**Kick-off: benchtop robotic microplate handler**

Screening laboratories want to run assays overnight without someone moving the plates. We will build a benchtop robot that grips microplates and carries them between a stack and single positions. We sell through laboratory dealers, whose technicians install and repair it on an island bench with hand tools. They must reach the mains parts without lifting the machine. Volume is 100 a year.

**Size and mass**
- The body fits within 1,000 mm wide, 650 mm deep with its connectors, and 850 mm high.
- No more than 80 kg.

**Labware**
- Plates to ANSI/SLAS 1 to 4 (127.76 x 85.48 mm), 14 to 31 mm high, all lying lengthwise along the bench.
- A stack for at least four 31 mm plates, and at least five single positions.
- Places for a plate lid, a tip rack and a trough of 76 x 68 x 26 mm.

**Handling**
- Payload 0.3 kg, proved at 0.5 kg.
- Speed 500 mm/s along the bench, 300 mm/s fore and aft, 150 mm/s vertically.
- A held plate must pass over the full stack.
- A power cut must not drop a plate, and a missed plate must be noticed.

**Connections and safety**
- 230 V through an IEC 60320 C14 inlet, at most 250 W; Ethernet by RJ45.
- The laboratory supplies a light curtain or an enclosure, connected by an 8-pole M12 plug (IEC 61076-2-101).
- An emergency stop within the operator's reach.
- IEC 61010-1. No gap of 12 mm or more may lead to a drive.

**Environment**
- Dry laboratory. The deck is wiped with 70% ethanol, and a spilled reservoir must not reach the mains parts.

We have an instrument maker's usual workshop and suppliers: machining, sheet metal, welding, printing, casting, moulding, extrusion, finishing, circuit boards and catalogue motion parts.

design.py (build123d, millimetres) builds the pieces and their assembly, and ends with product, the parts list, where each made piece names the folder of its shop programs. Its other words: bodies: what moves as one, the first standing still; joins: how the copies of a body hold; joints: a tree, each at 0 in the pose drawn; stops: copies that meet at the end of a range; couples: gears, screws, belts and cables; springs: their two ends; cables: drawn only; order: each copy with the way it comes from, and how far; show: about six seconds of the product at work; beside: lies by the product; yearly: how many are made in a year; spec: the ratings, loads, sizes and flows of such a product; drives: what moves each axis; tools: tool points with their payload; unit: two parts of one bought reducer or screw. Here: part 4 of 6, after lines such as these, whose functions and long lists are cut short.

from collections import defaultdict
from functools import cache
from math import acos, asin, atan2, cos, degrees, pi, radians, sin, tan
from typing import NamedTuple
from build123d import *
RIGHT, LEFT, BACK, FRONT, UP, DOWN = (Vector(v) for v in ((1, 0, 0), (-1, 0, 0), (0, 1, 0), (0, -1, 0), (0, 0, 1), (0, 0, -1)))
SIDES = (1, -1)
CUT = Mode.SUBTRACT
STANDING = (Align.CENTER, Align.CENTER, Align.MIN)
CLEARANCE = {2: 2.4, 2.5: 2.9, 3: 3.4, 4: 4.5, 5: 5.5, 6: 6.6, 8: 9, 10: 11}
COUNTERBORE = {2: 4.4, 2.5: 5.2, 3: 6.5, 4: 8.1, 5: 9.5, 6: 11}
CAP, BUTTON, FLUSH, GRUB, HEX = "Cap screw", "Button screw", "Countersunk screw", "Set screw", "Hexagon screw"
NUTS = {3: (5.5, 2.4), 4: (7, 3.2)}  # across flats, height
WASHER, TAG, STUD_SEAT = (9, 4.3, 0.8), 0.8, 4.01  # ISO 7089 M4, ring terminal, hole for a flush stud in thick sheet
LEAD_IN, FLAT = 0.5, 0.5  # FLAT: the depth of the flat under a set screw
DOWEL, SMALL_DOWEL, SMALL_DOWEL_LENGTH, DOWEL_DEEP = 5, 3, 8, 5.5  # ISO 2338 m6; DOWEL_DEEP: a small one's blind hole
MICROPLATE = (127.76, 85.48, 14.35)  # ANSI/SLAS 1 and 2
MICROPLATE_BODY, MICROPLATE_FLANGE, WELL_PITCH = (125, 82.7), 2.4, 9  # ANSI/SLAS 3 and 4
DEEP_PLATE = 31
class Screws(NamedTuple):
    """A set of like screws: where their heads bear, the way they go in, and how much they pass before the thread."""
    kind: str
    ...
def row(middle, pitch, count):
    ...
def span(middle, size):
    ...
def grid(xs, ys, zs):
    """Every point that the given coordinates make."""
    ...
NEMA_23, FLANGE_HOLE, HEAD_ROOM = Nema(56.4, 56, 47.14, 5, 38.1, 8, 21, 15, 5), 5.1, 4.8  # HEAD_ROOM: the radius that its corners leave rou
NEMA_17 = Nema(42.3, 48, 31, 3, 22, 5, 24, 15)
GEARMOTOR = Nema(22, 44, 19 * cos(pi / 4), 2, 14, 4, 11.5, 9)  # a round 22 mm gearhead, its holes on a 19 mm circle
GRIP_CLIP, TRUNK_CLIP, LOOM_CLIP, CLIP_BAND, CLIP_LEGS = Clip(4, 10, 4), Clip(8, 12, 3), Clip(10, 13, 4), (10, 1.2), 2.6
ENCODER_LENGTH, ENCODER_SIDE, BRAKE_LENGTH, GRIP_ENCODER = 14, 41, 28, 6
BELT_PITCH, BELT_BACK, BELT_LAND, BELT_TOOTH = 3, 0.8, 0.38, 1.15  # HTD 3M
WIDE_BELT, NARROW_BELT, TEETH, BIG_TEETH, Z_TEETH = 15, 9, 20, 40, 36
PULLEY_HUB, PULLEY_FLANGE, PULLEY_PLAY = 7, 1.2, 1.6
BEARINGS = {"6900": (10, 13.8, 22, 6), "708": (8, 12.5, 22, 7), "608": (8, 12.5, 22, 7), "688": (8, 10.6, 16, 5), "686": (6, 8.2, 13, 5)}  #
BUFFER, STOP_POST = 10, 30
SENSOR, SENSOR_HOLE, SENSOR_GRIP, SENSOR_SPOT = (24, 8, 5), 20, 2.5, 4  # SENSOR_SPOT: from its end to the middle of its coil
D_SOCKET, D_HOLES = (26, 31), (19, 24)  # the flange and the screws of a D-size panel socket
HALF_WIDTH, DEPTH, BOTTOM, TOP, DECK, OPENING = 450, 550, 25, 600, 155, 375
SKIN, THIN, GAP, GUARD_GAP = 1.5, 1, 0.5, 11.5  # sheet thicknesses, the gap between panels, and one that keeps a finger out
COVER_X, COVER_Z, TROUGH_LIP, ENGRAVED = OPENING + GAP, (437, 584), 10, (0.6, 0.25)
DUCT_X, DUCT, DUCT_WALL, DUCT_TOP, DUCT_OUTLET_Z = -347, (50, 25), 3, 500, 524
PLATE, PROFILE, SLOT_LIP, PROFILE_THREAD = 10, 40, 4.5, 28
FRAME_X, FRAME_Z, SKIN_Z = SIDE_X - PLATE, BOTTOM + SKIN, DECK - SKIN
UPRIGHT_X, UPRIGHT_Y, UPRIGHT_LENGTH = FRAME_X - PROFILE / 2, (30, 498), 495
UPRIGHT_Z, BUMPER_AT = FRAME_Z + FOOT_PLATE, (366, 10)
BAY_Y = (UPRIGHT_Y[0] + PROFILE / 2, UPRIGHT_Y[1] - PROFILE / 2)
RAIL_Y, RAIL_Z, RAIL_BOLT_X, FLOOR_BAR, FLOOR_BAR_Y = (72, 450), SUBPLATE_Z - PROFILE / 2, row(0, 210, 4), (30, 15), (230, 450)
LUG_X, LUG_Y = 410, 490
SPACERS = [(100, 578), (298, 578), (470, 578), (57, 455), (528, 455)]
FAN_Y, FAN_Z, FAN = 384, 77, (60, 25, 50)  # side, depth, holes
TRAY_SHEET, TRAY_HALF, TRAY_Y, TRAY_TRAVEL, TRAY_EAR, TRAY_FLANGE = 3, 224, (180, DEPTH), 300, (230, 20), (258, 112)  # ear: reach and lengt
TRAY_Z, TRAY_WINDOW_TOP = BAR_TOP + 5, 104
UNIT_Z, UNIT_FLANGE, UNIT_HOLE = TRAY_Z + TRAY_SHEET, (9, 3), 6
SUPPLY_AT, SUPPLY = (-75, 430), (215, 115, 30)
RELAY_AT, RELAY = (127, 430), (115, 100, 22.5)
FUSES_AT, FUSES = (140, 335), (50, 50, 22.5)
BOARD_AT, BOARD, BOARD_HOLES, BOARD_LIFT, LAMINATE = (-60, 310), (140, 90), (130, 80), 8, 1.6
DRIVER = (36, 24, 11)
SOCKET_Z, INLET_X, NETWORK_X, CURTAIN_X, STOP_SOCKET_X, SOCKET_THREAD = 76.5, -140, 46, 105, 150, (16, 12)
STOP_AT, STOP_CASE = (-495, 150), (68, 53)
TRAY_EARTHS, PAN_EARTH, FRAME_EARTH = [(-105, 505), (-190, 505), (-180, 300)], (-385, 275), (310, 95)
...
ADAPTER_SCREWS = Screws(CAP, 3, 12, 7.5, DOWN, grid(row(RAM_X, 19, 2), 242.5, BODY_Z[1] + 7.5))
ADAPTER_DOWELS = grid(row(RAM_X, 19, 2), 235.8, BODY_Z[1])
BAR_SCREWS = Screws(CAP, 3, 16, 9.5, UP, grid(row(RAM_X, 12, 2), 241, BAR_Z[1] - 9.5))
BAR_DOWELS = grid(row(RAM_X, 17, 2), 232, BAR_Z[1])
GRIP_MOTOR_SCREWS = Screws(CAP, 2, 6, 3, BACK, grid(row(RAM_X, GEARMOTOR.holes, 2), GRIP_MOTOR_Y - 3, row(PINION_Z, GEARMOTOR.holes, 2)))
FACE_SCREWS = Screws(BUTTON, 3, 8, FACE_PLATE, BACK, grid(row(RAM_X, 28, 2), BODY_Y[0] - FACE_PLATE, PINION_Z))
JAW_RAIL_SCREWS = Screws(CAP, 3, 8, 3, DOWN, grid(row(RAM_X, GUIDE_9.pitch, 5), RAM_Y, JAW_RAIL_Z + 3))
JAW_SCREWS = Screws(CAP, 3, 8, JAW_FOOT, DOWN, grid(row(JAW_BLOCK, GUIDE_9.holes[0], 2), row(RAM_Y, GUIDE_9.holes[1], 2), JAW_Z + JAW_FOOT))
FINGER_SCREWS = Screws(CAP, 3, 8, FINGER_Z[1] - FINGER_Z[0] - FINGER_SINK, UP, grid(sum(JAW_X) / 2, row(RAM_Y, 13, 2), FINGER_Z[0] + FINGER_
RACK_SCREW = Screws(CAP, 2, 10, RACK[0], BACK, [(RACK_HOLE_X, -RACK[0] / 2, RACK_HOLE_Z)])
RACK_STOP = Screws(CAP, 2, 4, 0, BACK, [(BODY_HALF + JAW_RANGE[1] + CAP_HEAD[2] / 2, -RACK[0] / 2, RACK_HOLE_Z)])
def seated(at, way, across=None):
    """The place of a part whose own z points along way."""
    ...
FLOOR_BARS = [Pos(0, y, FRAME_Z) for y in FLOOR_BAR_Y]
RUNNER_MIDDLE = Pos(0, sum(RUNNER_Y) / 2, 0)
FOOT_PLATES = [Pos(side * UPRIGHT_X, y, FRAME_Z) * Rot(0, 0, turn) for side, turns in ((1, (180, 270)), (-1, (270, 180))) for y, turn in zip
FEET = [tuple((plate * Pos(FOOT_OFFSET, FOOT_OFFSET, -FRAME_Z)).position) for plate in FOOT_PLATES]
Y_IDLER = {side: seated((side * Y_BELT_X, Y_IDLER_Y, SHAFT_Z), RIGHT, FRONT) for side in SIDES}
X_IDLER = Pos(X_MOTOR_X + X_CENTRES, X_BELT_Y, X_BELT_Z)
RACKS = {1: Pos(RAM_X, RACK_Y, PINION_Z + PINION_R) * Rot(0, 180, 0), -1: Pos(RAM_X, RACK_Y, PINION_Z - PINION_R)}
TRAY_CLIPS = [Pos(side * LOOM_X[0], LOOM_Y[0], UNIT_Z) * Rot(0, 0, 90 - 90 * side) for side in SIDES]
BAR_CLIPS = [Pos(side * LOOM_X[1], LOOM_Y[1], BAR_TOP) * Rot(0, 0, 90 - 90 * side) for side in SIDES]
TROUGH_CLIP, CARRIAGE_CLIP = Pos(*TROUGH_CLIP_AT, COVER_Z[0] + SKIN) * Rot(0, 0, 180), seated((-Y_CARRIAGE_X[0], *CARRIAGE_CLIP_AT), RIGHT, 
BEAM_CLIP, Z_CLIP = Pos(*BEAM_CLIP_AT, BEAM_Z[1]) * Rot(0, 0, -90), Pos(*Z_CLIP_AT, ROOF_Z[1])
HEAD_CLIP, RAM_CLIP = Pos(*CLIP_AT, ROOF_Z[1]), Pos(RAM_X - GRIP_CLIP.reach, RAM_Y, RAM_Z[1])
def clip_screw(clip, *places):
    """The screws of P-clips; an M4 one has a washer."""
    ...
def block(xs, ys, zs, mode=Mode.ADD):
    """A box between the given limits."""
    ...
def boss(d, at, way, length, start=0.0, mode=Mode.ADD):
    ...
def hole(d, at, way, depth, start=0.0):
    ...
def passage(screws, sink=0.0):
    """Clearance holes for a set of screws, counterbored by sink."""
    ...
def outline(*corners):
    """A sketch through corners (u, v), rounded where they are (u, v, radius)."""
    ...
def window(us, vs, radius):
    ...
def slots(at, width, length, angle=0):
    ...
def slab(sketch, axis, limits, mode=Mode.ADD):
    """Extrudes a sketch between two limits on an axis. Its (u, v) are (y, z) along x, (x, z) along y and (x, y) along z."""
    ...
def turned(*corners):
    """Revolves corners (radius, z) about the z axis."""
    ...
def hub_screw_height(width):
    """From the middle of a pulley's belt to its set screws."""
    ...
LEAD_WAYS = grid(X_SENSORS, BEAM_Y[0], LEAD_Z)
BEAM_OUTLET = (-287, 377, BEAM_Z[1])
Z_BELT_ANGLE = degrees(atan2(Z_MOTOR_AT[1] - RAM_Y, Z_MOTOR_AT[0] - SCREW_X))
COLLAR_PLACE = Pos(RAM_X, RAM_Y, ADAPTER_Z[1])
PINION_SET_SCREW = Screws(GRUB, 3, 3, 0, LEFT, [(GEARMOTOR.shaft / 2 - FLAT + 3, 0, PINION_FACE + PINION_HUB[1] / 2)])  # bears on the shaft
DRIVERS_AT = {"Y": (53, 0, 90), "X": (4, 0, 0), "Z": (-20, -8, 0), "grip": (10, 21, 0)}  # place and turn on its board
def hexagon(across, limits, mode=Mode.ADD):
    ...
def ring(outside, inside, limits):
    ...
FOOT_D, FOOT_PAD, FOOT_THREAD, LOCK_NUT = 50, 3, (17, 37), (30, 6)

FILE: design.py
def make_p_clip(clip):
    """Drawn closed, with its cable along y."""
    width, thick = CLIP_BAND
    axis = [(0, -width / 2, clip.bore / 2 + thick)]
    with BuildPart() as band:
        boss(clip.bore + 2 * thick, axis, BACK, width)
        block((0, clip.reach + width / 2), span(0, width), (0, CLIP_LEGS))
        hole(clip.bore, axis, BACK, width)
        hole(clip.m + 0.4, [(clip.reach, 0, 0)], UP, CLIP_LEGS)
    return band.part


def make_duct_bush():
    with BuildPart() as bush:
        slab(window(span(0, DUCT[0]), span(0, DUCT[1]), 1), "z", (0, 2))
        slab(window(*[span(0, side - 2 * DUCT_WALL + 0.6) for side in DUCT], 1), "z", (-8, 0))
        slab(window(span(0, 16), span(0, DUCT[1] - 8), 4), "z", (-8, 2), CUT)
    return bush.part


def make_bumper():
    with BuildPart() as bumper:
        turned((0, -7), (6, -7, 1), (6, 0), (0, 0))
    return bumper.part


# ---- Bought guides, bearings and drives ----
def rail_section(guide, play=0.0):
    edge, waist, h = guide.width / 2 + play, 0.42 * guide.width + play, guide.rail_height
    half = [(edge, -play), (edge, 0.45 * h), (waist, 0.58 * h), (waist, 0.68 * h), (edge, 0.8 * h), (edge, 0.95 * h + play), (edge - 0.05 * h, h + play)]
    return outline(*half, *[(-u, v) for u, v in half[::-1]])


def make_rail(guide, length, count):
    holes = grid(row(0, guide.pitch, count), 0, guide.rail_height)
    with BuildPart() as rail:
        slab(rail_section(guide), "x", span(0, length))
        hole(guide.m + 0.5, holes, DOWN, guide.rail_height)
        hole(2 * guide.m + 0.2, holes, DOWN, guide.sink)
    return rail.part


def block_holes(guide):
    return grid(row(0, guide.holes[0], 2), row(0, guide.holes[1], 2), guide.height)


def make_ball_block(guide):
    length, width = guide.block
    with BuildPart() as carriage:
        block(span(0, 0.65 * length), span(0, width), (guide.gap, guide.height))
        block(span(0, length), span(0, width - 1), (guide.gap, guide.height - GAP))  # end caps with wipers
        slab(rail_section(guide, 0.15), "x", span(0, length), CUT)
        hole(guide.m, block_holes(guide), DOWN, guide.deep)
    return carriage.part


def make_inner_ring(size):
    bore, inner, _, width = BEARINGS[size]
    return ring(inner, bore, (0, width))


def make_outer_ring(size):
    _, inner, outside, width = BEARINGS[size]
    return ring(outside, inner + 0.5, (0, width))


MOTOR_THREAD, SHAFT_ROOT = 4.5, 12


def motor_holes(nema):
    return grid(row(0, nema.holes, 2), row(0, nema.holes, 2), 0)


def motor_section(side):
    half, corner = side / 2, 0.07 * side
    quarter = [(half, half - corner), (half - corner, half)]
    return outline(*quarter, *[(-v, u) for u, v in quarter], *[(-u, -v) for u, v in quarter], *[(v, -u) for u, v in quarter])

def motor_case(nema, section):
    with BuildPart() as case:
        slab(section, "z", (-nema.length, 0))
        boss(nema.pilot, [(0, 0, 0)], UP, 1.6)
        hole(nema.shaft + 0.2, [(0, 0, 2)], DOWN, SHAFT_ROOT + 2.1)
        if nema.flange:
            hole(FLANGE_HOLE, motor_holes(nema), DOWN, nema.flange)
            corner = (nema.holes / 2 - HEAD_ROOM, nema.side)
            for turn in range(0, 360, 90):
                slab(Rot(0, 0, turn) * window(corner, corner, HEAD_ROOM), "z", (-nema.length, -nema.flange), CUT)
        else:
            hole(nema.m, motor_holes(nema), DOWN, MOTOR_THREAD)
    return case.part


def make_motor(nema):
    return motor_case(nema, motor_section(nema.side))


def make_gearmotor():
    with BuildSketch() as section:
        Circle(GEARMOTOR.side / 2)
    return motor_case(GEARMOTOR, section.sketch)


def make_gearmotor_encoder():
    """With the socket for its lead's keyed plug."""
    heights = (-GEARMOTOR.length - GRIP_ENCODER, -GEARMOTOR.length)
    with BuildPart() as end:
        boss(GEARMOTOR.side, [(0, 0, heights[0])], UP, GRIP_ENCODER)
        block(span(0, 13), (0, GEARMOTOR.side / 2 + 2), heights)
    return end.part


def make_motor_shaft(nema):
    with BuildPart() as shaft:
        turned((0, -SHAFT_ROOT), (nema.shaft / 2, -SHAFT_ROOT), (nema.shaft / 2, nema.reach - LEAD_IN), (nema.shaft / 2 - LEAD_IN, nema.reach), (0, nema.reach))
        block((nema.shaft / 2 - FLAT, nema.shaft), span(0, nema.shaft), (nema.reach - nema.flat, nema.reach), CUT)
    return shaft.part


def make_motor_end(nema, start, length):
    """The brake or the encoder on a motor's back."""
    with BuildPart() as end:
        slab(motor_section(min(nema.side - 1, ENCODER_SIDE)), "z", (-nema.length - start - length, -nema.length - start))
    return end.part


def make_coupling():
    """Two hubs, with the spider between them."""
    (d, length), bore = COUPLING, NEMA_23.shaft
    with BuildPart() as coupling:
        turned((bore / 2, -length / 2), (d / 2, -length / 2), (d / 2, -5), (d / 2 - 0.5, -5), (d / 2 - 0.5, 5), (d / 2, 5), (d / 2, length / 2), (bore / 2, length / 2))
        hole(COUPLING_SCREWS.m, [(0, 0, z) for _, _, z in COUPLING_SCREWS.at], RIGHT, d)
    return coupling.part


def pitch_radius(teeth):
    return teeth * BELT_PITCH / (2 * pi)


def toothed_wheel(teeth, width, phase):
    """Teeth between two flanges, about the middle of the belt."""
    tip, half = pitch_radius(teeth) - BELT_LAND, (width + PULLEY_PLAY) / 2
    with BuildSketch() as section:
        Circle(tip)
        with PolarLocations(0, teeth, 180 / teeth + phase):
            Polygon((tip + 0.1, -1.2), (tip + 0.1, 1.2), (tip - 1.28, 0.6), (tip - 1.28, -0.6), align=None, mode=CUT)
    return section.sketch, 2 * tip + 4.6, half


def pulley_screws(width, bore):
    """The one along x bears on the shaft's flat."""
    return [Screws(GRUB, 3, 4, 0, -way, [tuple(way * (bore / 2 - flat + 4) + UP * hub_screw_height(width))]) for way, flat in ((RIGHT, FLAT), (BACK, 0))]


def hub_radius(bore):
    return max(9, bore / 2 + 4)


def make_pulley(teeth, width, bore, hub=True, phase=0):
    section, flange, half = toothed_wheel(teeth, width, phase)
    end = half + PULLEY_FLANGE
    with BuildPart() as pulley:
        slab(section, "z", (-half, half))
        for way in (UP, DOWN):
            boss(flange, [(0, 0, 0)], way, PULLEY_FLANGE, half)
        if hub:
            boss(2 * hub_radius(bore), [(0, 0, end)], UP, PULLEY_HUB - 2)
            boss(max(13, bore + 3), [(0, 0, end)], UP, PULLEY_HUB)
            for screw in pulley_screws(width, bore):
                hole(screw.m, screw.at, screw.way, 9, -4.5)
        hole(bore, [(0, 0, -end)], UP, 2 * end + PULLEY_HUB)
    return pulley.part


def belt_runs(small, large, centres):
    """The slant of a belt's straight runs, and their length."""
    slant = asin((pitch_radius(large) - pitch_radius(small)) / centres)
    return slant, centres * cos(slant)


def make_belt(small, large, centres, width):
    """An HTD belt round a pulley at the origin and another along x."""
    r1, r2 = pitch_radius(small), pitch_radius(large)
    slant, run = belt_runs(small, large, centres)
    wrap = r2 * (pi + 2 * slant)
    length = 2 * run + wrap + r1 * (pi - 2 * slant)

    def point(s, out):
        """s along the pitch line, and out from it."""
        if s < run:
            x, r, angle, along = 0, r1, -pi / 2 - slant, s
        elif s < run + wrap:
            x, r, angle, along = centres, r2, -pi / 2 - slant + (s - run) / r2, 0
        elif s < 2 * run + wrap:
            x, r, angle, along = centres, r2, pi / 2 + slant, s - run - wrap
        else:
            x, r, angle, along = 0, r1, pi / 2 + slant + (s - 2 * run - wrap) / r1, 0
        return x + (r + out) * cos(angle) - along * sin(angle), (r + out) * sin(angle) + along * cos(angle), -width / 2
    count = round(length / BELT_PITCH)
    tooth = [(-1, 0), (-0.45, BELT_TOOTH), (0.45, BELT_TOOTH), (1, 0)]
    marks = [point(s, BELT_BACK) for s in (0, run, run + wrap / 2, run + wrap, 2 * run + wrap, (2 * run + wrap + length) / 2)]
    back = Wire([Edge.make_line(*marks[:2]), Edge.make_three_point_arc(*marks[1:4]), Edge.make_line(*marks[3:5]), Edge.make_three_point_arc(*marks[4:], marks[0])])
    teeth = Wire.make_polygon([point((k + 0.5) * length / count + s, -BELT_LAND - deep) for k in range(count) for s, deep in tooth])
    return Part([Solid.extrude(Face(back, [teeth]), UP * width)])


SCREW_FOOT, SCREW_THREAD_Z = LOWER_BLOCK_Z[1] - BEARINGS["686"][3] - 1, LOWER_BLOCK_Z[1] + 2
SCREW_NUT_Z, SCREW_TOP = (BEARING_TOP, BEARING_TOP + 7), ROOF_Z[0] - 3


def make_ball_screw():
    shoulder = SCREW_FOOT + BEARINGS["686"][3] + GAP  # the foot floats in its bearing
    with BuildPart() as screw:
        turned((0, SCREW_FOOT - 1), (3, SCREW_FOOT - 1), (3, shoulder), (4, shoulder), (4, SCREW_THREAD_Z), (SCREW_D / 2, SCREW_THREAD_Z), (SCREW_D / 2, BEARING_Z),
               (4, BEARING_Z), (4, SCREW_NUT_Z[1] + 1), (3, SCREW_NUT_Z[1] + 1), (3, SCREW_TOP), (0, SCREW_TOP))
        block((3 - FLAT, 4), span(0, 6), (SCREW_TOP - 8, SCREW_TOP), CUT)  # the pulley's flat
    return screw.part


def make_ball_nut():
    with BuildPart() as nut:
        boss(40, [(0, 0, 0)], UP, NUT_FLANGE)
        block(span(0, 30), span(0, 40), (0, NUT_FLANGE), Mode.INTERSECT)
        boss(24, [(0, 0, 0)], DOWN, 24)
        hole(SCREW_D + 0.1, [(0, 0, NUT_FLANGE)], DOWN, NUT_FLANGE + 24)
        hole(CLEARANCE[4], grid(row(0, NUT_HOLES, 2), row(0, NUT_HOLES, 2), 0), UP, NUT_FLANGE)
    return nut.part


def make_bearing_nut():
    height = SCREW_NUT_Z[1] - SCREW_NUT_Z[0]
    with BuildPart() as nut:
        hexagon(13, (1, height))
        boss(12, [(0, 0, 0)], UP, 1)
        hole(8, [(0, 0, 0)], UP, height)
    return nut.part


def chain_side(radius, runs, height):
    """The side of an energy chain: a half bend about (0, radius), and a run to the right from each of its ends."""
    with BuildSketch() as band:
        with Locations((0, radius)):
            Circle(radius + height / 2)
            Circle(radius - height / 2, mode=CUT)
            Rectangle(2 * radius, 4 * radius, align=(Align.MIN, Align.CENTER), mode=CUT)
        for run, v in zip(runs, (0, 2 * radius)):
            with Locations((0, v)):
                Rectangle(run, height, align=(Align.MIN, Align.CENTER))
    return band.sketch


def link_joints(radius, runs, height, links):
    """The seams between a chain's links, as a sketch."""
    with BuildSketch() as seams:
        with Locations(*[(u, v) for run, v in zip(runs, (0, 2 * radius)) for u in range(0, run, CHAIN_PITCH)]):
            Rectangle(1, height + 1)
        with Locations((0, radius)), PolarLocations(radius, links - 1, 90 + 180 / links, 180 - 180 / links):
            Rectangle(height + 1, 1)
    return seams.sketch


def make_chain(width, radius, runs):
    """Drawn from the middle of the fixed run, under the bend."""
    floor = CHAIN_WALL - CHAIN_HEIGHT / 2
    with BuildPart() as chain:
        slab(chain_side(radius, runs, CHAIN_HEIGHT), "y", span(0, width))
        slab(chain_side(radius, runs, CHAIN_HEIGHT - 2 * CHAIN_WALL), "y", span(0, width - 2 * CHAIN_WALL), CUT)
        for side in SIDES:
            slab(link_joints(radius, runs, CHAIN_HEIGHT, round(pi * radius / CHAIN_PITCH)), "y", (side * (width / 2 - 0.8), side * width / 2), CUT)
        block((runs[0] - CHAIN_PITCH + 1, runs[0]), span(0, width - 2 * CHAIN_WALL), (floor, CHAIN_HEIGHT), CUT)
        hole(CLEARANCE[3], grid([runs[0] - d for d in CHAIN_HOLES], 0, floor), DOWN, CHAIN_WALL)
    return chain.part


def make_chain_bracket(size):
    length, width, thick = size
    holes = grid(row(0, BRACKET_HOLES, 2), 0, -thick)
    with BuildPart() as bracket:
        block(span(0, length), span(0, width), (-thick, 0))
        hole(CLEARANCE[3], holes, UP, thick)
        hole(COUNTERBORE[3], holes, UP, thick - CHAIN_WALL)
    return bracket.part


def make_arch():
    """The chain that takes the cables from behind the beam into the hood, with its two end brackets."""
    (width, height), back, foot = ARCH, CARRIAGE_Y[1], CARRIAGE_Z[1] + TOW_SHEET

    def side(thick):
        with BuildSketch() as band:
            with Locations((back, ARCH_Z)):
                Circle(ARCH_R + thick / 2)
                Circle(ARCH_R - thick / 2, mode=CUT)
                Rectangle(2 * ARCH_R, 2 * ARCH_R, align=Align.MIN, mode=Mode.INTERSECT)
            with Locations((back + ARCH_R, ARCH_Z)):
                Rectangle(thick, ARCH_Z - foot, align=(Align.CENTER, Align.MAX))
        return band.sketch
    with BuildSketch() as seams:
        with Locations((back, ARCH_Z)), PolarLocations(ARCH_R, 6, 0, 90):
            Rectangle(height + 2, 1.2)
    left = ARCH_X - width / 2
    with BuildPart() as arch:
        slab(side(height), "x", span(ARCH_X, width))
        slab(seams.sketch, "x", span(ARCH_X, width), CUT)
        slab(side(height - 1.6), "x", span(ARCH_X, width - 1.6))
        block((left - 16, left + 1), (back, back + ARCH_TOP_SCREWS.grip), span(ARCH_Z + ARCH_R, height))
        block((left - 16, left + 1), (back + 14, back + ARCH_R + height / 2), (foot, foot + ARCH_FOOT_SCREWS.grip))
        slab(side(height - 2 * CHAIN_WALL), "x", span(ARCH_X, width - 2 * CHAIN_WALL), CUT)
        block(span(ARCH_X, width - 2 * CHAIN_WALL), (back + ARCH_R - height / 2 - 1, back + ARCH_R), (foot, ARCH_Z), CUT)  # the lower bracket is open on the inside for the cables
        passage(ARCH_TOP_SCREWS)
        passage(ARCH_FOOT_SCREWS)
    return arch.part


# ---- Bought electrics ----
def make_sensor(endwise=False):
    """Drawn from its screw hole. Its coil lies at the far end, behind a dimple: in the broad face, or in the end face of the endwise type."""
    length, width, thick = SENSOR
    at, way = ((-SENSOR_HOLE, 0, thick / 2), RIGHT) if endwise else ((SENSOR_SPOT - SENSOR_HOLE, 0, thick), DOWN)
    with BuildPart() as sensor:
        block((-SENSOR_HOLE, length - SENSOR_HOLE), span(0, width), (0, thick))
        hole(3.6, [at], way, 0.1)
        hole(CLEARANCE[2.5], [(0, 0, 0)], UP, thick)
        hole(COUNTERBORE[2.5], [(0, 0, SENSOR_GRIP)], UP, thick)
    return sensor.part


SUPPLY_HOLES = [(x - SUPPLY_AT[0], y - SUPPLY_AT[1], 0) for x, y, _ in SUPPLY_SCREWS.at]
SUPPLY_THREAD, SUPPLY_STEP, SUPPLY_PITCH, TERMINAL_STEP = 4, 17, 9.5, 12


def make_power_supply():
    """Its terminals lie in a step at the left end, and its fan in the lid."""
    length, width, height = SUPPLY
    with BuildPart() as supply:
        Box(*SUPPLY, align=STANDING)
        block((-length / 2, SUPPLY_STEP - length / 2), span(0, width - 8), (height / 2, height), CUT)
        hole(60, [(length / 4, 0, height)], DOWN, 2)
        hole(SUPPLY_SCREWS.m, SUPPLY_HOLES, UP, SUPPLY_THREAD)
    return supply.part


def make_unit(size):
    """A cased unit with a slotted flange at each end and a step for terminals along its back."""
    length, width, height = size
    with BuildPart() as unit:
        block(span(0, length + 2 * UNIT_FLANGE[0]), span(0, width), (0, UNIT_FLANGE[1]))
        slab(slots([(x, 0) for x in row(0, length + 2 * UNIT_HOLE + 10, 2)], CLEARANCE[3], CLEARANCE[3] + 10), "z", (0, UNIT_FLANGE[1]), CUT)
        block(span(0, length), span(0, width), (0, height))
        block(span(0, length - 8), (width / 2 - TERMINAL_STEP, width / 2), (height / 2, height), CUT)
        slab(slots([(x, -4) for x in row(0, 8, int(length / 8) - 2)], 3, width - 36, 90), "z", (height - 2, height), CUT)
    return unit.part


def make_motor_driver():
    """A module on pins, under its heat spreader."""
    length, width, height = DRIVER
    with BuildPart() as module:
        slab(window(span(0, length), span(0, width), 1), "z", (0, height))
        for y in row(0, 4, 5):
            block(span(0, length), span(y, 2), (height - 3, height), CUT)
    return module.part


def make_fan_frame():
    side, depth, holes = FAN
    with BuildPart() as frame:
        slab(window(span(0, side), span(0, side), 4), "z", (0, depth))
        hole(side - 3, [(0, 0, 0)], UP, depth)
        block(span(0, side), span(0, 3), (0, 3))
        boss(31, [(0, 0, 0)], UP, 3)
        hole(4.3, grid(row(0, holes, 2), row(0, holes, 2), 0), UP, depth)
    return frame.part


def make_fan_rotor():
    with BuildPart() as rotor:
        boss(31, [(0, 0, 3)], UP, FAN[1] - 4)
        with PolarLocations(20.5, 7), Locations(Location((0, 0, 14), (35, 0, 0))):
            Box(12, 1.2, 19)
    return rotor.part


def make_mains_inlet():
    """IEC 60320 C14 with a fuse drawer and a two-pole switch."""
    with BuildPart() as inlet:
        slab(window(span(0, 31), span(0, 51.5), 2), "z", (0, 3))
        slab(slots([(0, 0)], 10, 50), "z", (0, 3))
        slab(window(span(0, 27), span(0, 47), 1.5), "z", (-24, 0))
        slab(window(span(0, 24.5), span(-13.5, 16.5), 2), "z", (-14, 3), CUT)
        for x, y in ((-7, -15.5), (7, -15.5), (0, -11.5)):
            block(span(x, 2), span(y, 4), (-14, -1))
            block(span(x, 0.8), span(y, 4.8), (-32, -24))
        block(span(0, 22), span(0.3, 7), (3, 4))
        block(span(0, 19), span(14, 13), (3, 6.5))
        hole(CLEARANCE[3], grid((-20, 20), 0, 0), UP, 3)
    return inlet.part


def make_network_socket():
    with BuildPart() as socket:
        slab(window(span(0, D_SOCKET[0]), span(0, D_SOCKET[1]), 3), "z", (0, 3))
        boss(23.6, [(0, 0, 0)], DOWN, 30)
        block(span(0, 12), span(0, 9), (-12, 3), CUT)
        hole(CLEARANCE[3], [(k * D_HOLES[0] / 2, -k * D_HOLES[1] / 2, 0) for k in SIDES], UP, 3)
    return socket.part


def make_round_socket():
    with BuildPart() as socket:
        boss(SOCKET_THREAD[0], [(0, 0, 0)], DOWN, SOCKET_THREAD[1])
        hexagon(18, (0, 4))
        boss(14.5, [(0, 0, 4)], UP, 6)
        hole(12, [(0, 0, 10)], DOWN, 8)
    return socket.part


def make_stop_station():
    """A weighted case that stands on the bench, with the button's collar."""
    side, height = STOP_CASE
    with BuildPart() as case:
        slab(window(span(0, side), span(0, side), 6), "z", (0, height))
        boss(29.5, [(0, 0, height)], UP, 11)
        boss(18, [(0, 0, height)], UP, 20)
    return case.part


def make_stop_head():
    with BuildPart() as head:
        turned(*[(r, STOP_CASE[1] + z, *round_off) for r, z, *round_off in ((0, 20), (20, 20), (20, 36, 4), (0, 39))])
    return head.part


TAG_WIRE = (17, 0, 2)


def make_earth_tag():
    with BuildPart() as tag:
        slab(slots([(2.5, 0)], 8, 13), "z", (0, TAG))
        boss(2 * TAG_WIRE[2], [TAG_WIRE], LEFT, 10)
        hole(4.3, [(0, 0, 0)], UP, TAG)
    return tag.part


# ---- Labware ----
WELLS = [(x, y) for x in row(0, WELL_PITCH, 12) for y in row(0, WELL_PITCH, 8)]
TIP_BOX, TIP_HEIGHT = 36, 19


def footprint(height):
    slab(window(span(0, MICROPLATE[0]), span(0, MICROPLATE[1]), 3.2), "z", (0, MICROPLATE_FLANGE))
    slab(window(span(0, MICROPLATE_BODY[0]), span(0, MICROPLATE_BODY[1]), 2), "z", (0, height))


def make_microplate(height, sealed=False):
    with BuildPart() as plate:
        footprint(height)
        if not sealed:
            hole(7.2, [(x, y, height) for x, y in WELLS], DOWN, height - 3)
        block(span(0, MICROPLATE_BODY[0] - 3), span(0, MICROPLATE_BODY[1] - 3), (0, 2), CUT)
    return plate.part


def make_reservoir():
    with BuildPart() as reservoir:
        footprint(DEEP_PLATE)
        slab(window(span(0, MICROPLATE_BODY[0] - 8), span(0, MICROPLATE_BODY[1] - 8), 3), "z", (3, DEEP_PLATE), CUT)
    return reservoir.part


def make_trough():
    with BuildPart() as trough:
        slab(window(span(0, TROUGH[0]), span(0, TROUGH[1]), 4), "z", (0, TROUGH[2]))
        slab(window(span(0, TROUGH[0] - 6), span(0, TROUGH[1] - 6), 3), "z", (3, TROUGH[2]), CUT)
    return trough.part


def make_tip_rack():
    with BuildPart() as rack:
        slab(window(span(0, MICROPLATE[0]), span(0, MICROPLATE[1]), 6), "z", (0, TIP_BOX))
        block(span(0, MICROPLATE[0] - 8), span(0, MICROPLATE[1] - 8), (0, TIP_BOX - 3), CUT)
        for side in SIDES:  # its walls are set back between corner ribs
            block(span(0, MICROPLATE[0] - 24), span(side * MICROPLATE[1] / 2, 2), (MICROPLATE_FLANGE, TIP_BOX - 2), CUT)
            block(span(side * MICROPLATE[0] / 2, 2), span(0, MICROPLATE[1] - 24), (MICROPLATE_FLANGE, TIP_BOX - 2), CUT)
        boss(7.4, [(x, y, TIP_BOX) for x, y in WELLS], UP, TIP_HEIGHT)
        hole(5, [(x, y, TIP_BOX) for x, y in WELLS], UP, TIP_HEIGHT)
    return rack.part


# ---- Assembly: where each copy lies, on which body, and how it gets there ----
PLACES, BODIES, JOINS, SCREW_SIZES = defaultdict(list), defaultdict(list, frame=[]), [], {}
HAND = {1: "Right", -1: "Left"}


def copies(name, *places, body="frame"):
    """Adds copies of a piece, and gives their names."""
    first = len(PLACES[name])
    PLACES[name] += places or [Location()]
    names = [f"{name}-{k + 1}" for k in range(first, len(PLACES[name]))]
    BODIES[body] += names
    return names


def put(names, way=None, travel=60, **more):
    return {"put": names, **({"from": list(way), "travel": travel} if way and "path" not in more else {}), **more}


def fit(name, way, *places, travel=60, body="frame", join=None):
    """A step that brings new copies from one side; join names a copy and the way they hold to it."""
    names = copies(name, *places, body=body)
    JOINS.extend([copy, *join] for copy in names if join)
    return put(names, way, travel)


def start(name, *places, body="frame"):
    return put(copies(name, *places, body=body))


def thread_in(name, place, body="frame"):
    # The open belts are threaded. The endless ones are looped over their wheels, the reduction belt before the cross shaft goes in
    return put(copies(name, place, body=body), in_place="threaded")


def screw(*sets, body="frame", **more):
    """Steps that drive sets of screws."""
    steps = []
    for kind, m, length, _, way, at in sets:
        name = f"{kind} M{m}x{length}"
        SCREW_SIZES[name] = (kind, m, length)
        steps.append(put(copies(name, *[seated(p, -way) for p in at], body=body), -way, length + 6, **more))
    return steps


def group(name, steps, way, travel, **more):
    """Steps that are done on the bench, and the step that brings the result."""
    return [{"group": name, "steps": steps}, put(["@" + name], way, travel, **more)]


def clinch(m, points, way, sheet, body="frame"):
    return fit(f"Clinch nut M{m}", way, *[seated(p, way) for p in points], travel=10, body=body, join=(sheet, "press"))


def beyond(screws, distance):
    return [Vector(p) + screws.way * distance for p in screws.at]


def slot_nuts(points, out, along, travel):
    """Nuts that slide into a profile's slot; the points lie on its face."""
    return [fit("Slot nut", along, seated(Vector(p) - out * SLOT_LIP, out, along), travel=travel) for p in points]


def guide(name, screws, place, blocks, on, moves, shift):
    """A rail with its blocks; they are pushed aside for the screws that they cover, on the short jaw rail onto their plastic transfer rails."""
    along = (place * Pos(RIGHT)).position - place.position
    rail = copies(f"{name} rail", place, body=on)
    riders = [copy for at, body in zip(blocks, moves) for copy in copies(f"{name} block", place * Pos(at, 0, 0), body=body)]
    covered = [p for p in screws.at if any(abs((Vector(p) - place.position).dot(along) - at) < 26 for at in blocks)]
    aside = {copy: list(along * by) for copy, by in zip(riders, shift)}
    free = [p for p in screws.at if p not in covered]
    return [put(rail + riders, -screws.way, 40), *(screw(screws._replace(at=free), body=on) if free else []), *screw(screws._replace(at=covered), body=on, aside=aside)]


def motor(name, place, on, rotor, wheel, ends=("encoder",)):
    """The shaft is turned so that its flat lies under the set screw of the wheel at that place."""
    shaft = seated(place.position, Plane(place).z_dir, Plane(wheel).x_dir)
    return copies(name, place, body=on) + copies(f"{name} shaft", shaft, body=rotor) + [c for end in ends for c in copies(f"{name} {end}", place, body=on)]


def dowels(points, way, seat, body):
    """Small dowels, pressed half into the copy that is named seat from the side that way points to."""
    places = [seated(Vector(p) - way * SMALL_DOWEL_LENGTH / 2, way) for p in points]
    return fit("Small dowel", way, *places, travel=12, body=body, join=(seat, "press"))


def clips(name, clip, places, body="frame"):
    way = Plane(places[0]).z_dir
    washers = [fit("Washer", way, *[place * Pos(clip.reach, 0, CLIP_LEGS) for place in places], travel=10, body=body)] if clip.m == 4 else []
    return [fit(name, way, *places, travel=15, body=body), *washers, *screw(clip_screw(clip, *places), body=body)]


def populated(board, place, axes, body):
    """A board with its motor drivers, on the bench."""
    modules = [place * Pos(u, v, LAMINATE) * Rot(0, 0, turn) for u, v, turn in map(DRIVERS_AT.get, axes)]
    return [start(board, place, body=body), fit("Motor driver", Plane(place).z_dir, *modules, travel=15, body=body, join=(f"{board}-1", "solder"))]


PULLEYS = {"Y pulley": (TEETH, WIDE_BELT, SHAFT_D), "Y wheel": (BIG_TEETH, NARROW_BELT, WHEEL_BORE), "Y motor pulley": (TEETH, NARROW_BELT, NEMA_23.shaft),
           "X pulley": (TEETH, WIDE_BELT, NEMA_23.shaft), "Z motor pulley": (Z_TEETH, NARROW_BELT, NEMA_17.shaft), "Z screw pulley": (Z_TEETH, NARROW_BELT, 6)}
OVER = Rot(180, 0, 0)


def lock(name, place, body):
    """A pulley's set screws."""
    return screw(*[s.moved(place) for s in pulley_screws(*PULLEYS[name][1:])], body=body)


def pulley(name, place, way, body, travel=40):
    return [fit(name, way, place, travel=travel, body=body), *lock(name, place, body)]


def bearing(size, place, way, on, turns, housing=None, shaft=None):
    """Housing and shaft each name a copy and its join to the ring; without them the rings are clamped."""
    inner, outer = copies(f"Bearing {size} inner ring", place, body=turns), copies(f"Bearing {size} outer ring", place, body=on)
    JOINS.extend([*rings, *join] for rings, join in ((outer, housing), (inner, shaft)) if join)
    return put(inner + outer, way, 60)


def earth(sheet, place, thick, tags):
    """A flush stud in a sheet, and on it each tag under a nut of its own."""
    way = (place * Pos(UP)).position - place.position
    steps = [fit("Flush stud", -way, place * Pos(0, 0, -thick), travel=15, join=(sheet, "press"))]
    for tag in tags:
        steps += [fit("Earth tag", way, tag), fit("Earth nut", way, tag * Pos(0, 0, TAG))]
    return steps


def idler(place, on, wheel):
    """An idler in its fork."""
    axis, mouth = ((place * Pos(way)).position - place.position for way in (UP, LEFT))
    fork = start("Idler fork", place, body=on)
    return [fork, put(copies("Idler", place, body=wheel) + copies("Idler sleeve", place, body=on), mouth, 30),
            fit("Idler pin", axis, place * Pos(0, 0, -14), travel=35, body=on, join=(*fork["put"], "press"))]


def sensors(screws, senses, body, name="Limit sensor"):
    places = [seated(p, -screws.way, -way) for p, way in zip(beyond(screws, SENSOR_GRIP), senses)]
    return [fit(name, -screws.way, *places, travel=20, body=body), *screw(screws, body=body)]


def buffer(at, way, body, post=False):
    steps = [fit("Stop post", way, seated(at, way), travel=15, body=body)] if post else []
    return steps + [fit("Buffer", way, seated(Vector(at) + way * STOP_POST * post, way), travel=12, body=body)]


REDUCTION_LINE = Vector(0, SHAFT_Y - Y_MOTOR_Y, SHAFT_Z - Y_MOTOR_Z)
REDUCTION = seated((REDUCTION_X, Y_MOTOR_Y, Y_MOTOR_Z), RIGHT, REDUCTION_LINE)
REDUCTION_SLANT, REDUCTION_RUN = belt_runs(TEETH, BIG_TEETH, REDUCTION_LINE.length)
WHEEL_PHASE = degrees(atan2(REDUCTION_LINE.Z, REDUCTION_LINE.Y) - (REDUCTION_SLANT + REDUCTION_RUN / pitch_radius(BIG_TEETH))) % (360 / BIG_TEETH)  # of its teeth, from its set screw
X_BELT, Z_BELT = Pos(X_MOTOR_X, X_BELT_Y, X_BELT_Z), Pos(SCREW_X, RAM_Y, Z_BELT_Z) * Rot(0, 0, Z_BELT_ANGLE)


PAN_TAGS = [Pos(*PAN_EARTH, FRAME_Z + k * (TAG + NUTS[4][1])) * Rot(0, 0, turn) for k, turn in enumerate((0, 90))]
MAINS_TAG, SUPPLY_TAG, CHASSIS_TAG = (Pos(*at, UNIT_Z) * Rot(0, 0, turn) for at, turn in zip(TRAY_EARTHS, (180, -90, -90)))
FRAME_TAG = seated((-FRAME_X, *FRAME_EARTH), RIGHT, DOWN)
CONTROLLER_PLACE = Pos(*BOARD_AT, TRAY_Z + BOARD_LIFT) * Rot(0, 0, 180)
BEAM_BOARD_PLACE = seated((BEAM_BOARD_AT[0], BOARD_BRACKET_Y[0] + BOARD_LIFT, BEAM_BOARD_AT[1]), BACK, RIGHT)
HEAD_BOARD_PLACE = seated((HEAD_BOARD_AT[0], BACKPLATE_Y[1] + HEAD_BOARD_LIFT, HEAD_BOARD_AT[1]), BACK, RIGHT)
INLET_PLACE = seated((INLET_X, DEPTH + TRAY_SHEET, SOCKET_Z), BACK, UP)


def y_drive_steps():
    rotor, wheel = {"body": "Y rotor"}, REDUCTION * Rot(0, 0, -degrees(REDUCTION_SLANT)) * OVER
    axis = seated((0, Y_MOTOR_Y, Y_MOTOR_Z), RIGHT, Plane(wheel).x_dir)
    coupling = axis * Pos(0, 0, COUPLING_X)
    shaft = [start("Jackshaft", axis, **rotor), *[bearing("608", axis * Pos(0, 0, x), way, "frame", "Y rotor", shaft=("Jackshaft-1", "glue")) for x, way in zip(JACK_BEARINGS, (LEFT, RIGHT))]]
    drive = [start("Y drive housing"), put(["@jackshaft"], RIGHT), fit("Coupling", LEFT, coupling, **rotor),
             put(motor("Axis motor", seated((Y_MOTOR_X, Y_MOTOR_Y, Y_MOTOR_Z), RIGHT, BACK), "frame", "Y rotor", wheel), LEFT, 30), *screw(Y_MOTOR_SCREWS), *screw(COUPLING_SCREWS.moved(coupling), **rotor),
             fit("Y motor bracket", RIGHT), *screw(Y_HOUSING_SCREWS), *pulley("Y motor pulley", wheel, RIGHT, "Y rotor")]
    return [{"group": "jackshaft", "steps": shaft}, *group("Y motor", drive, DOWN, 150), *screw(Y_BRACKET_SCREWS)]


def frame_steps():
    steps = [start("Right side plate"), fit("Cross rail", LEFT, *[Pos(0, y, RAIL_Z) for y in RAIL_Y]), *screw(RAIL_SCREWS), fit("Left side plate", LEFT), *screw(RAIL_SCREWS.on(-1)),
             fit("Earth tag", RIGHT, FRAME_TAG), *screw(FRAME_EARTH_SCREW)]
    for side in SIDES:
        for y, face, out, plate in zip(UPRIGHT_Y, BAY_Y, (BACK, FRONT), FOOT_PLATES[1 - side:]):
            bench = [start("Upright", Pos(side * UPRIGHT_X, y, UPRIGHT_Z) * Rot(0, 0, 90 - 90 * side)), fit("Foot plate", DOWN, plate), *screw(FOOT_PLATE_SCREW.moved(plate))]
            if out == FRONT:
                shield = GUARD_SCREWS if side > 0 else LINER_SCREWS
                bench += slot_nuts(beyond(shield, THIN), -shield.way, UP, 380)
            bench += slot_nuts([(side * UPRIGHT_X, face, Y_BUFFER_Z)], out, UP, 90)
            steps += group(f"{HAND[side].lower()} upright at {y}", bench, UP, 150)
            steps += screw(BASE_BOLTS._replace(at=[p for p in BASE_BOLTS.at if p[1] == y]).on(side), path=[list(LEFT * side * 55), list(-out * 90)])
    fan = seated((FRAME_X, FAN_Y, FAN_Z), LEFT, BACK)
    steps += [put(copies("Fan frame", fan) + copies("Fan rotor", fan), LEFT), *screw(FAN_SCREWS)]
    steps += [fit("Subplate", UP, travel=420), *screw(SUBPLATE_BOLTS), fit("Floor bar", DOWN, *FLOOR_BARS), *screw(*[FLOOR_BAR_SCREWS.on(side).moved(bar) for side in SIDES for bar in FLOOR_BARS]), *clips("Loom clip", LOOM_CLIP, BAR_CLIPS),
              *y_drive_steps(), fit("Runner", BACK, *[RUNNER_MIDDLE * Rot(0, 0, turn) for turn in (0, 180)], travel=380), *screw(RUNNER_SCREWS, RUNNER_SCREWS.on(-1)), fit("Deck skin", UP, travel=460)]
    steps += [*group("stay", [start("Stay"), fit("Liner", BACK), *screw(LINER_STAY_SCREWS)], UP, 450), *screw(STAY_BASE_SCREWS, LINER_SCREWS)]
    for side in SIDES:
        steps += [fit(f"{HAND[side]} bearer", RIGHT * side), *screw(BEARER_BOLTS.on(side)), fit("Shell lug", UP, Pos(0, LUG_Y, 0) * Rot(0, 0, 90 - 90 * side) * Pos(0, -LUG_Y, 0)), *screw(LUG_SCREWS.on(side))]
    return steps + screw(STAY_TOP_SCREWS)

def pan_steps():
    bench = [start("Bottom pan"), *[clinch(s.m, beyond(s, s.grip + SKIN), BACK, "Bottom pan-1") for s in (SKIN_SCREWS, BAND_SCREWS)], *earth("Bottom pan-1", PAN_TAGS[0], SKIN, PAN_TAGS)]
    steps = [*group("pan", bench, DOWN, 130), *screw(PAN_SCREWS, PAN_SCREWS.on(-1), *map(PAN_BAR_SCREWS.moved, FLOOR_BARS), SKIN_SCREWS),
             fit("Lower band", FRONT), *screw(BAND_SCREWS), fit("Bumper", DOWN, Pos(*BUMPER_AT, BOTTOM - SKIN), travel=10, join=("Lower band-1", "glue"))]
    for k, at in enumerate(FEET):
        foot = [put(copies("Foot", Pos(at)) + copies("Foot pad", Pos(at))), fit("Foot nut", UP, Pos(at) * Pos(0, 0, BOTTOM - LOCK_NUT[1]), travel=40)]
        steps += group(f"foot {k + 1}", foot, DOWN, 40)
    return steps


def tray_steps():
    """The last thing into the base. It is wired and tested on the bench; four screws free it as far as its stops."""
    controller = {"group": "controller", "steps": populated("Controller board", CONTROLLER_PLACE, ["Y"], "frame")}
    network, curtain, stop = (seated((x, DEPTH + TRAY_SHEET, SOCKET_Z), BACK, RIGHT) for x in (NETWORK_X, CURTAIN_X, STOP_SOCKET_X))
    bench = [start("Electrics tray"), fit("Clinch standoff", DOWN, *[Pos(x, y, TRAY_Z) for x, y, _ in BOARD_SCREWS.at], travel=15, join=("Electrics tray-1", "press"))]
    for tag in (MAINS_TAG, SUPPLY_TAG, CHASSIS_TAG):
        bench += earth("Electrics tray-1", tag, TRAY_SHEET, [tag])
    for name, place in (("Curtain socket", curtain), ("Stop socket", stop)):
        bench += [fit(name, BACK, place), fit(f"{name} nut", FRONT, place * Pos(0, 0, -TRAY_SHEET) * OVER, travel=20)]
    bench += [fit("Mains inlet", BACK, INLET_PLACE), fit("Network socket", BACK, network), *screw(INLET_SCREWS, NETWORK_SCREWS),
              fit("Power supply", UP, Pos(*SUPPLY_AT, UNIT_Z)), fit("Safety relay", UP, Pos(*RELAY_AT, UNIT_Z)), fit("Fuse block", UP, Pos(*FUSES_AT, UNIT_Z)), *screw(SUPPLY_SCREWS, UNIT_SCREWS),
              put(["@controller"], UP), *screw(BOARD_SCREWS), *clips("Loom clip", LOOM_CLIP, TRAY_CLIPS), put(["@drip cover"], UP, 80), *screw(DRIP_SCREWS, DRIP_SCREWS.on(-1))]
    cover = {"group": "drip cover", "steps": [start("Drip cover"), fit("Lip seal", BACK, travel=10, join=("Drip cover-1", "glue"))]}
    return [controller, cover, *group("tray", bench, BACK, TRAY_Y[1] - TRAY_Y[0] + 10), *screw(TRAY_STOP, TRAY_STOP.on(-1), TRAY_SCREWS, TRAY_SCREWS.on(-1)),
            put(copies("Stop button", Pos(STOP_AT)) + copies("Stop button head", Pos(STOP_AT)), LEFT)]


def y_steps():
    steps = sensors(Y_SENSOR_SCREWS, (UP, UP), "frame")
    shaft = [start("Cross shaft", seated((0, SHAFT_Y, SHAFT_Z), RIGHT, FRONT), body="cross shaft"), *pulley("Y wheel", seated((REDUCTION_X, SHAFT_Y, SHAFT_Z), RIGHT, FRONT), RIGHT, "cross shaft", 80)]
    for k, side in enumerate(SIDES, 1):
        out, name = RIGHT * side, HAND[side]
        rail = seated((side * Y_RAIL_X, Y_RAIL_Y, Y_RAIL_Z), -out, BACK)
        steps += guide("Y", Y_RAIL_SCREWS.on(side), rail, [y - Y_RAIL_Y for y in Y_BLOCKS], "frame", ("beam", "beam"), (-100, -100))
        steps += [fit(f"{name} slot strip", DOWN, travel=15), *screw(SLOT_STRIP_SCREWS.on(side))]
        if side > 0:
            steps += [fit("Right Y carriage", -out, body="beam"), *screw(Y_BLOCK_SCREWS, body="beam"), fit("Right belt seat", UP, travel=80, body="beam")]
        else:
            bracket = fit("Chain bracket", DOWN, Pos(Y_BRACKET_AT) * Rot(0, 0, 90), body="beam")
            steps += group("left carriage", [start("Left Y carriage", body="beam"), fit("Y flag", out, body="beam"), *screw(FLAG_SCREWS, body="beam"),
                                             *clips("Trunk clip", TRUNK_CLIP, [CARRIAGE_CLIP], "beam")], -out, 60)
            steps += [*screw(Y_BLOCK_SCREWS.on(side), body="beam"), *group("left belt seat", [start("Left belt seat", body="beam"), bracket, *screw(Y_TOW_SCREWS, body="beam")], UP, 80)]
        steps += screw(SEAT_SCREWS.on(side), body="beam") + [step for y, way in zip(BAY_Y, (BACK, FRONT)) for step in buffer((side * UPRIGHT_X, y, Y_BUFFER_Z), way, "frame", True)]
        anchor = fit("Idler anchor", FRONT, Pos(0, 0, SHAFT_Z) * Rot(0, 90 - 90 * side, 0) * Pos(0, 0, -SHAFT_Z))
        steps += group(f"{name.lower()} idler", [*idler(Y_IDLER[side], "frame", f"{name.lower()} idler"), anchor, *screw(TENSION_SCREWS.moved(Y_IDLER[side]))], -out, 80)
        steps += screw(ANCHOR_SCREWS.on(side))
        housing = seated((side * FRAME_X, SHAFT_Y, SHAFT_Z), -out, BACK)
        shaft += [*pulley("Y pulley", seated((side * Y_BELT_X, SHAFT_Y, SHAFT_Z), out, FRONT), out, "cross shaft"), fit("Shaft block", out, housing),
                  bearing("6900", housing * Pos(0, 0, GAP), out, "frame", "cross shaft", (f"Shaft block-{k}", "press"), ("Cross shaft-1", "glue"))]
    steps += [*group("cross shaft", shaft, UP, 70), *screw(SHAFT_BLOCK_SCREWS, SHAFT_BLOCK_SCREWS.on(-1)), thread_in("Reduction belt", REDUCTION), fit("Belt guard", LEFT, travel=90), *screw(GUARD_SCREWS)]
    for side in SIDES:
        out, name = RIGHT * side, HAND[side]
        clamp = copies("Y belt clamp", Pos(side * Y_BELT_X, Y_CLAMP_Y, SEAT_TOP) * Rot(0, 0, 90), body="beam")
        steps += [thread_in("Y belt", seated((side * Y_BELT_X, SHAFT_Y, SHAFT_Z), RIGHT, FRONT)), put(clamp, path=[[0, 0, 4], list(-out * 80)]), *screw(Y_CLAMP_SCREWS.on(side), body="beam")]
        cover = f"{name} inner cover"
        bench = [start(cover), fit("Flush stud", -out, *[seated((side * COVER_X, y, z), out) for y, z in SPACERS], travel=15, join=(f"{cover}-1", "press")),
                 fit("Cover spacer", out, *[seated((side * (COVER_X + SKIN), y, z), out) for y, z in SPACERS], travel=15)]
        if side < 0:
            chain = Pos(Y_CHAIN_X, Y_CHAIN_BEND, COVER_Z[0] + SKIN + CHAIN_HEIGHT / 2) * Rot(0, 0, 90)
            bench += [fit("Chain stud", DOWN, *map(Pos, Y_CHAIN_STUDS), travel=15, join=(f"{cover}-1", "press")), clinch(3, beyond(clip_screw(TRUNK_CLIP, TROUGH_CLIP), CLIP_LEGS + SKIN), DOWN, f"{cover}-1"),
                      put(copies("Y chain", chain), path=[[0, 0, 12], [-80, 0, 0]]), fit("Chain nut", UP, *[Pos(x, y, z + SKIN + CHAIN_WALL) for x, y, z in Y_CHAIN_STUDS], travel=20), *clips("Trunk clip", TRUNK_CLIP, [TROUGH_CLIP])]
            steps += group("left foot", [start("Left beam foot", body="beam"), fit("Cable guide", UP, travel=30, body="beam"), *screw(GUIDE_SCREWS, body="beam")], -out, 80)
            steps += screw(FOOT_CARRIAGE_SCREWS.on(side), body="beam")
        steps += [*group(cover.lower(), bench, -out, 100, path=[list(-out * 100), [0, 0, -40], [0, -DEPTH, 0]]), *screw(SPACER_SCREWS.on(side))]
    foot = [start("Right beam foot", body="beam"), dowels(sum(FOOT_DOWELS.values(), []), UP, "Right beam foot-1", "beam")]
    return [*steps, *group("right foot", foot, DOWN, 40), *screw(FOOT_CARRIAGE_SCREWS, body="beam")]


def beam_steps():
    on = {"body": "beam"}
    bench = [start("X beam", **on), fit("Grommet", UP, Pos(BEAM_OUTLET), travel=10, join=("X beam-1", "press"), **on),
             fit("Lead sleeve", FRONT, *[seated(p, FRONT) for p in LEAD_WAYS], travel=10, join=("X beam-1", "press"), **on),
             *guide("X", X_RAIL_SCREWS, seated((0, BEAM_Y[0], X_RAIL_Z), FRONT, RIGHT), X_BLOCKS, "beam", ("head", "head"), (120, 120)),
             *guide("X", LOWER_RAIL_SCREWS, seated((0, LOWER_RAIL_Y, BEAM_Z[0]), DOWN, RIGHT), X_BLOCKS, "beam", ("head", "head"), (120, 120)), *sensors(X_SENSOR_SCREWS, (DOWN, DOWN), "beam", "Endwise limit sensor"),
             fit("X chain", UP, Pos(X_CHAIN_BEND, X_CHAIN_Y, X_CHAIN_Z[0]), **on), *screw(X_CHAIN_SCREWS, **on), *clips("Trunk clip", TRUNK_CLIP, [BEAM_CLIP], "beam"),
             put(["@board bracket"], BACK), *screw(BOARD_BRACKET_SCREWS, **on), put(["@beam board"], BACK), *screw(BEAM_BOARD_SCREWS, **on)]
    standoffs = [seated((x, BOARD_BRACKET_Y[0], z), BACK) for x, _, z in BEAM_BOARD_SCREWS.at]
    holder = [start("Board bracket", **on), fit("Clinch standoff", FRONT, *standoffs, travel=15, join=("Board bracket-1", "press"), **on)]
    for side in SIDES:
        bench += [fit(f"{HAND[side]} end plate", RIGHT * side, **on), *screw(BEAM_SCREWS.on(side), **on), *buffer((side * END_X[0], *X_BUFFER), LEFT * side, "beam", side > 0)]
    seat_at = Pos(X_MOTOR_X, X_BELT_Y, X_BEARING_Z)
    # Bearing and pulley are pressed onto the journal on the bench, before the motor: its end stands on the anvil, and no force passes the balls
    hub = [start("Pulley journal", seat_at * Pos(0, 0, BEARINGS["688"][3] - JOURNAL[1]), body="X rotor"), bearing("688", seat_at, UP, "beam", "X rotor", shaft=("Pulley journal-1", "press")),
           fit("X pulley", DOWN, X_BELT * OVER, travel=15, body="X rotor", join=("Pulley journal-1", "press"))]
    drive = [put(motor("Axis motor", Pos(X_MOTOR_X, X_BELT_Y, X_MOTOR_Z), "beam", "X rotor", X_BELT)), put(["@X pulley"], UP, 40), *lock("X pulley", X_BELT * OVER, "X rotor"),
             fit("X motor bracket", UP, **on), *screw(X_MOTOR_SCREWS, **on), fit("Nip guard", UP, Pos(NIP_GUARD_AT), travel=30, **on), fit("Pulley bridge", UP, travel=35, **on), *screw(BRIDGE_SCREWS, **on)]
    cap = [start("Beam cap", **on), fit("Cap standoff", UP, *[seated((x, y, TOP), DOWN) for x, y, _ in CAP_FLANGE_SCREWS.at], travel=20, join=("Beam cap-1", "press"), **on),
           fit("Upper beam cover", DOWN, **on), fit("X belt guard", DOWN, **on), *screw(CAP_FLANGE_SCREWS, **on)]
    parts = [{"group": name, "steps": steps} for name, steps in (
        ("X pulley", hub), ("X motor", drive), ("X idler", idler(X_IDLER, "beam", "X idler")), ("cap", cap),
        ("board bracket", holder), ("beam board", populated("Beam board", BEAM_BOARD_PLACE, ["X"], "beam")))]
    clamp = copies("X belt clamp", seated((TOW_X, BELT_REAR, X_BELT_Z), FRONT, RIGHT), body="head")
    bench += [put(["@X motor"], UP, 120), *screw(X_BRACKET_SCREWS, **on), put(["@X idler"], UP), *screw(TENSION_SCREWS.moved(X_IDLER), **on),
              thread_in("X belt", X_BELT, **on), put(clamp, path=[[0, -1.6, 0], [80, 0, 0], [0, -3, 0], [0, 0, 60]]), fit("Clamp pad", BACK, body="head"), *screw(X_CLAMP_SCREWS, body="head"),
              put(["@cap"], FRONT, 90), fit("Lower beam cover", FRONT, **on), *screw(*[s.on(side) for s in (UPPER_COVER_SCREWS, LOWER_COVER_SCREWS, CAP_SCREWS) for side in SIDES], **on)]
    return [*parts, *group("beam", bench, UP, 200), *screw(FOOT_BEAM_SCREWS, FOOT_BEAM_SCREWS.on(-1), **on)]


def head_steps():
    on, ram = {"body": "head"}, {"body": "ram"}
    spindle = Pos(SCREW_X, RAM_Y, 0)
    arm = [start("Tow arm", **on), clinch(3, beyond(X_TOW_SCREWS, X_TOW_SCREWS.grip + TOW_SHEET), BACK, "Tow arm-1", **on),
           fit("Tow bracket", FRONT, seated((TOW_END - CHAIN_PITCH / 2, TOW_Y[0], X_CHAIN_Z[1]), BACK, RIGHT), **on), *screw(X_TOW_SCREWS, **on)]
    carriage = [start("X carriage", **on), fit("Column dowel", FRONT, *[seated(p, FRONT) for p in COLUMN_DOWELS], travel=20, join=("X carriage-1", "press"), **on)]
    steps = [*group("carriage", carriage, FRONT, 60), *screw(X_BLOCK_SCREWS, **on), fit("X foot", DOWN, **on), *screw(LOWER_BLOCK_SCREWS, X_FOOT_SCREWS, **on), *group("tow arm", arm, BACK, 90),
             *screw(TOW_SCREWS, PAD_SCREWS, **on), fit("Cable clamp", BACK, travel=20, **on), *screw(CABLE_CLAMP_SCREWS, **on),
             fit("Rear beam cover", BACK, body="beam"), *screw(REAR_COVER_SCREWS, *map(REAR_END_SCREWS.on, SIDES), body="beam"),
             fit("Column standoff", FRONT, *[seated((x, CARRIAGE_Y[0], z), FRONT) for x, _, z in COLUMN_SCREWS.at], travel=15, **on),
             {"group": "head board", "steps": populated("Head board", HEAD_BOARD_PLACE, ["Z", "grip"], "head")}]
    column = [start("Backplate", **on), *guide("Z", Z_RAIL_SCREWS, seated((Z_RAIL_X, Z_RAIL_Y, Z_RAIL_Z), FRONT, UP), [z - Z_RAIL_Z for z in Z_BLOCKS], "head", ("ram", "ram"), (-100, -100)),
              *sensors(Z_SENSOR_SCREWS, (DOWN, UP), "head"), fit("Lower screw block", FRONT, **on), *screw(LOWER_SUPPORT_SCREWS, **on),
              # The screw's foot is only a push fit in this bearing, and floats in it
              bearing("686", spindle * Pos(0, 0, SCREW_FOOT), UP, "head", "ball screw", ("Lower screw block-1", "press"), ("Ball screw-1", "press")),
              *buffer((SCREW_X, Z_BUFFER_Y, LOWER_BLOCK_Z[1]), UP, "head"),
              fit("Board standoff", BACK, *[seated((x, BACKPLATE_Y[1], z), BACK) for x, _, z in HEAD_BOARD_SCREWS.at], travel=15, **on),
              put(["@head board"], BACK), *screw(HEAD_BOARD_SCREWS, **on)]
    yoke = [start("Yoke", **ram), dowels(YOKE_DOWELS, UP, "Yoke-1", "ram"), fit("Z slide", UP, **ram), *screw(YOKE_SCREWS, **ram),
            fit("Ram", DOWN, Pos(RAM_X, RAM_Y, RAM_Z[0]), travel=110, **ram), fit("Collar", DOWN, COLLAR_PLACE, travel=40, **ram),
            *[fit(name, FRONT, seated(at, BACK, UP), travel=30, join=("Ram-1", "press"), **ram) for name, at in zip(("Yoke pin", "Collar pin"), RAM_PINS.values())],  # each slot lies in the line of the load
            *screw(RAM_SET_SCREWS, COLLAR_SET_SCREWS, **ram)]
    steps += [*group("column", column, FRONT, 60), *screw(COLUMN_SCREWS, **on), *group("yoke", yoke, FRONT, 60), *screw(Z_BLOCK_SCREWS, **ram),
              put(copies("Ball screw", spindle * Rot(0, 0, Z_BELT_ANGLE), body="ball screw") + copies("Ball nut", spindle * Pos(0, 0, YOKE_Z[1]), **ram), UP, 350), *screw(NUT_SCREWS, **ram)]
    top = [start("Top screw block", **on), put(motor("Z motor", Pos(*Z_MOTOR_AT, Z_MOTOR_Z), "head", "Z rotor", Z_BELT, ("brake", "encoder")), DOWN, 50), *screw(Z_MOTOR_SCREWS, **on),
           *pulley("Z motor pulley", Z_BELT * Pos(Z_CENTRES, 0, 0) * OVER, UP, "Z rotor"), *buffer((SCREW_X, Z_BUFFER_Y, TOP_BLOCK_Z[0]), DOWN, "head")]
    steps += [*group("Z drive", top, UP, 160), *screw(TOP_SUPPORT_SCREWS, **on)]
    steps += [bearing("708", spindle * Pos(0, 0, BEARING_Z + k * BEARINGS["708"][3]), UP, "head", "ball screw") for k in range(2)]
    return steps + [fit("Bearing retainer", UP, **on), *screw(RETAINER_SCREWS, **on), fit("Bearing nut", UP, spindle * Pos(0, 0, SCREW_NUT_Z[0]), body="ball screw"), *pulley("Z screw pulley", Z_BELT, UP, "ball screw"),
                    thread_in("Z belt", Z_BELT, **on), fit("Guard standoff", UP, *[Pos(*at, TOP_BLOCK_Z[1]) for at in ROOF_POSTS], travel=15, **on), fit("Pulley guard", UP, **on), *screw(ROOF_SCREWS, **on),
                    *clips("Trunk clip", TRUNK_CLIP, [Z_CLIP], "head"), *clips("P clip", GRIP_CLIP, [HEAD_CLIP], "head"), *clips("P clip", GRIP_CLIP, [RAM_CLIP], "ram")]

def gripper_steps():
    on, middle = {"body": "ram"}, Pos(RAM_X, 0, 0)
    pinion = seated((RAM_X, BODY_Y[0] + 0.3, PINION_Z), BACK, RIGHT)
    drive = [put(motor("Grip motor", seated((RAM_X, GRIP_MOTOR_Y, PINION_Z), FRONT, RIGHT), "ram", "pinion", pinion)), fit("Pinion", FRONT, pinion, body="pinion"), *screw(PINION_SET_SCREW.moved(pinion), body="pinion"),
             fit("Gripper body", FRONT, **on), *screw(GRIP_MOTOR_SCREWS, **on)]
    adapter = [start("Adapter", **on), dowels(ADAPTER_DOWELS, DOWN, "Adapter-1", "ram"), dowels(COLLAR_DOWELS, UP, "Adapter-1", "ram")]
    parts = [{"group": "grip drive", "steps": drive}, {"group": "adapter", "steps": adapter}]
    bench = [start("Cross bar", **on), dowels(BAR_DOWELS, UP, "Cross bar-1", "ram"), *guide("Jaw", JAW_RAIL_SCREWS, Pos(RAM_X, RAM_Y, JAW_RAIL_Z), (JAW_BLOCK, -JAW_BLOCK), "ram", ("right jaw", "left jaw"), (45, -45))]
    racks = []
    for side in SIDES:
        jaw_body, turn = {"body": f"{HAND[side].lower()} jaw"}, Pos(RAM_X, RAM_Y, 0) * Rot(0, 0, 90 - 90 * side)
        pins = [turn * Pos(PIN_X, y, FINGER_Z[0]) * OVER for y in (-PIN_Y, PIN_Y)]
        steps = [start(f"{HAND[side]} jaw", middle, **jaw_body), fit("Spring anchor", LEFT * side, seated((RAM_X + side * JAW_X[0], RAM_Y, SPRING_Z), LEFT * side, UP), travel=10, **jaw_body),
                 fit("Finger", DOWN, turn * Pos(0, 0, FINGER_Z[0]), **jaw_body), *screw(FINGER_SCREWS.on(side).moved(middle), **jaw_body), fit("Finger pin", DOWN, *pins, **jaw_body)]
        steps += [fit("Grip pad", DOWN, place, join=(pin, "press"), **jaw_body) for place, pin in zip(pins, steps[-1]["put"])]
        parts.append({"group": jaw_body["body"], "steps": steps})
        bench += [put(["@" + jaw_body["body"]], RIGHT * side), *screw(JAW_SCREWS.on(side).moved(middle), **jaw_body)]
        racks += [fit("Rack", FRONT, RACKS[side], **jaw_body), *screw(RACK_SCREW.moved(RACKS[side]), RACK_STOP.moved(RACKS[side]), **jaw_body)]
    spring = copies("Jaw spring", seated((RAM_X - SPRING_LENGTH / 2, RAM_Y, SPRING_Z), RIGHT), **on)
    bench += [put(["@grip drive"], UP), *screw(BAR_SCREWS, **on), *racks, fit("Gripper face", FRONT, **on), *screw(FACE_SCREWS, **on), put(spring, DOWN, 60), put(["@adapter"], UP), *screw(ADAPTER_SCREWS, **on)]
    return [*parts, *group("gripper", bench, DOWN, 50), *screw(COLLAR_SCREWS, **on)]
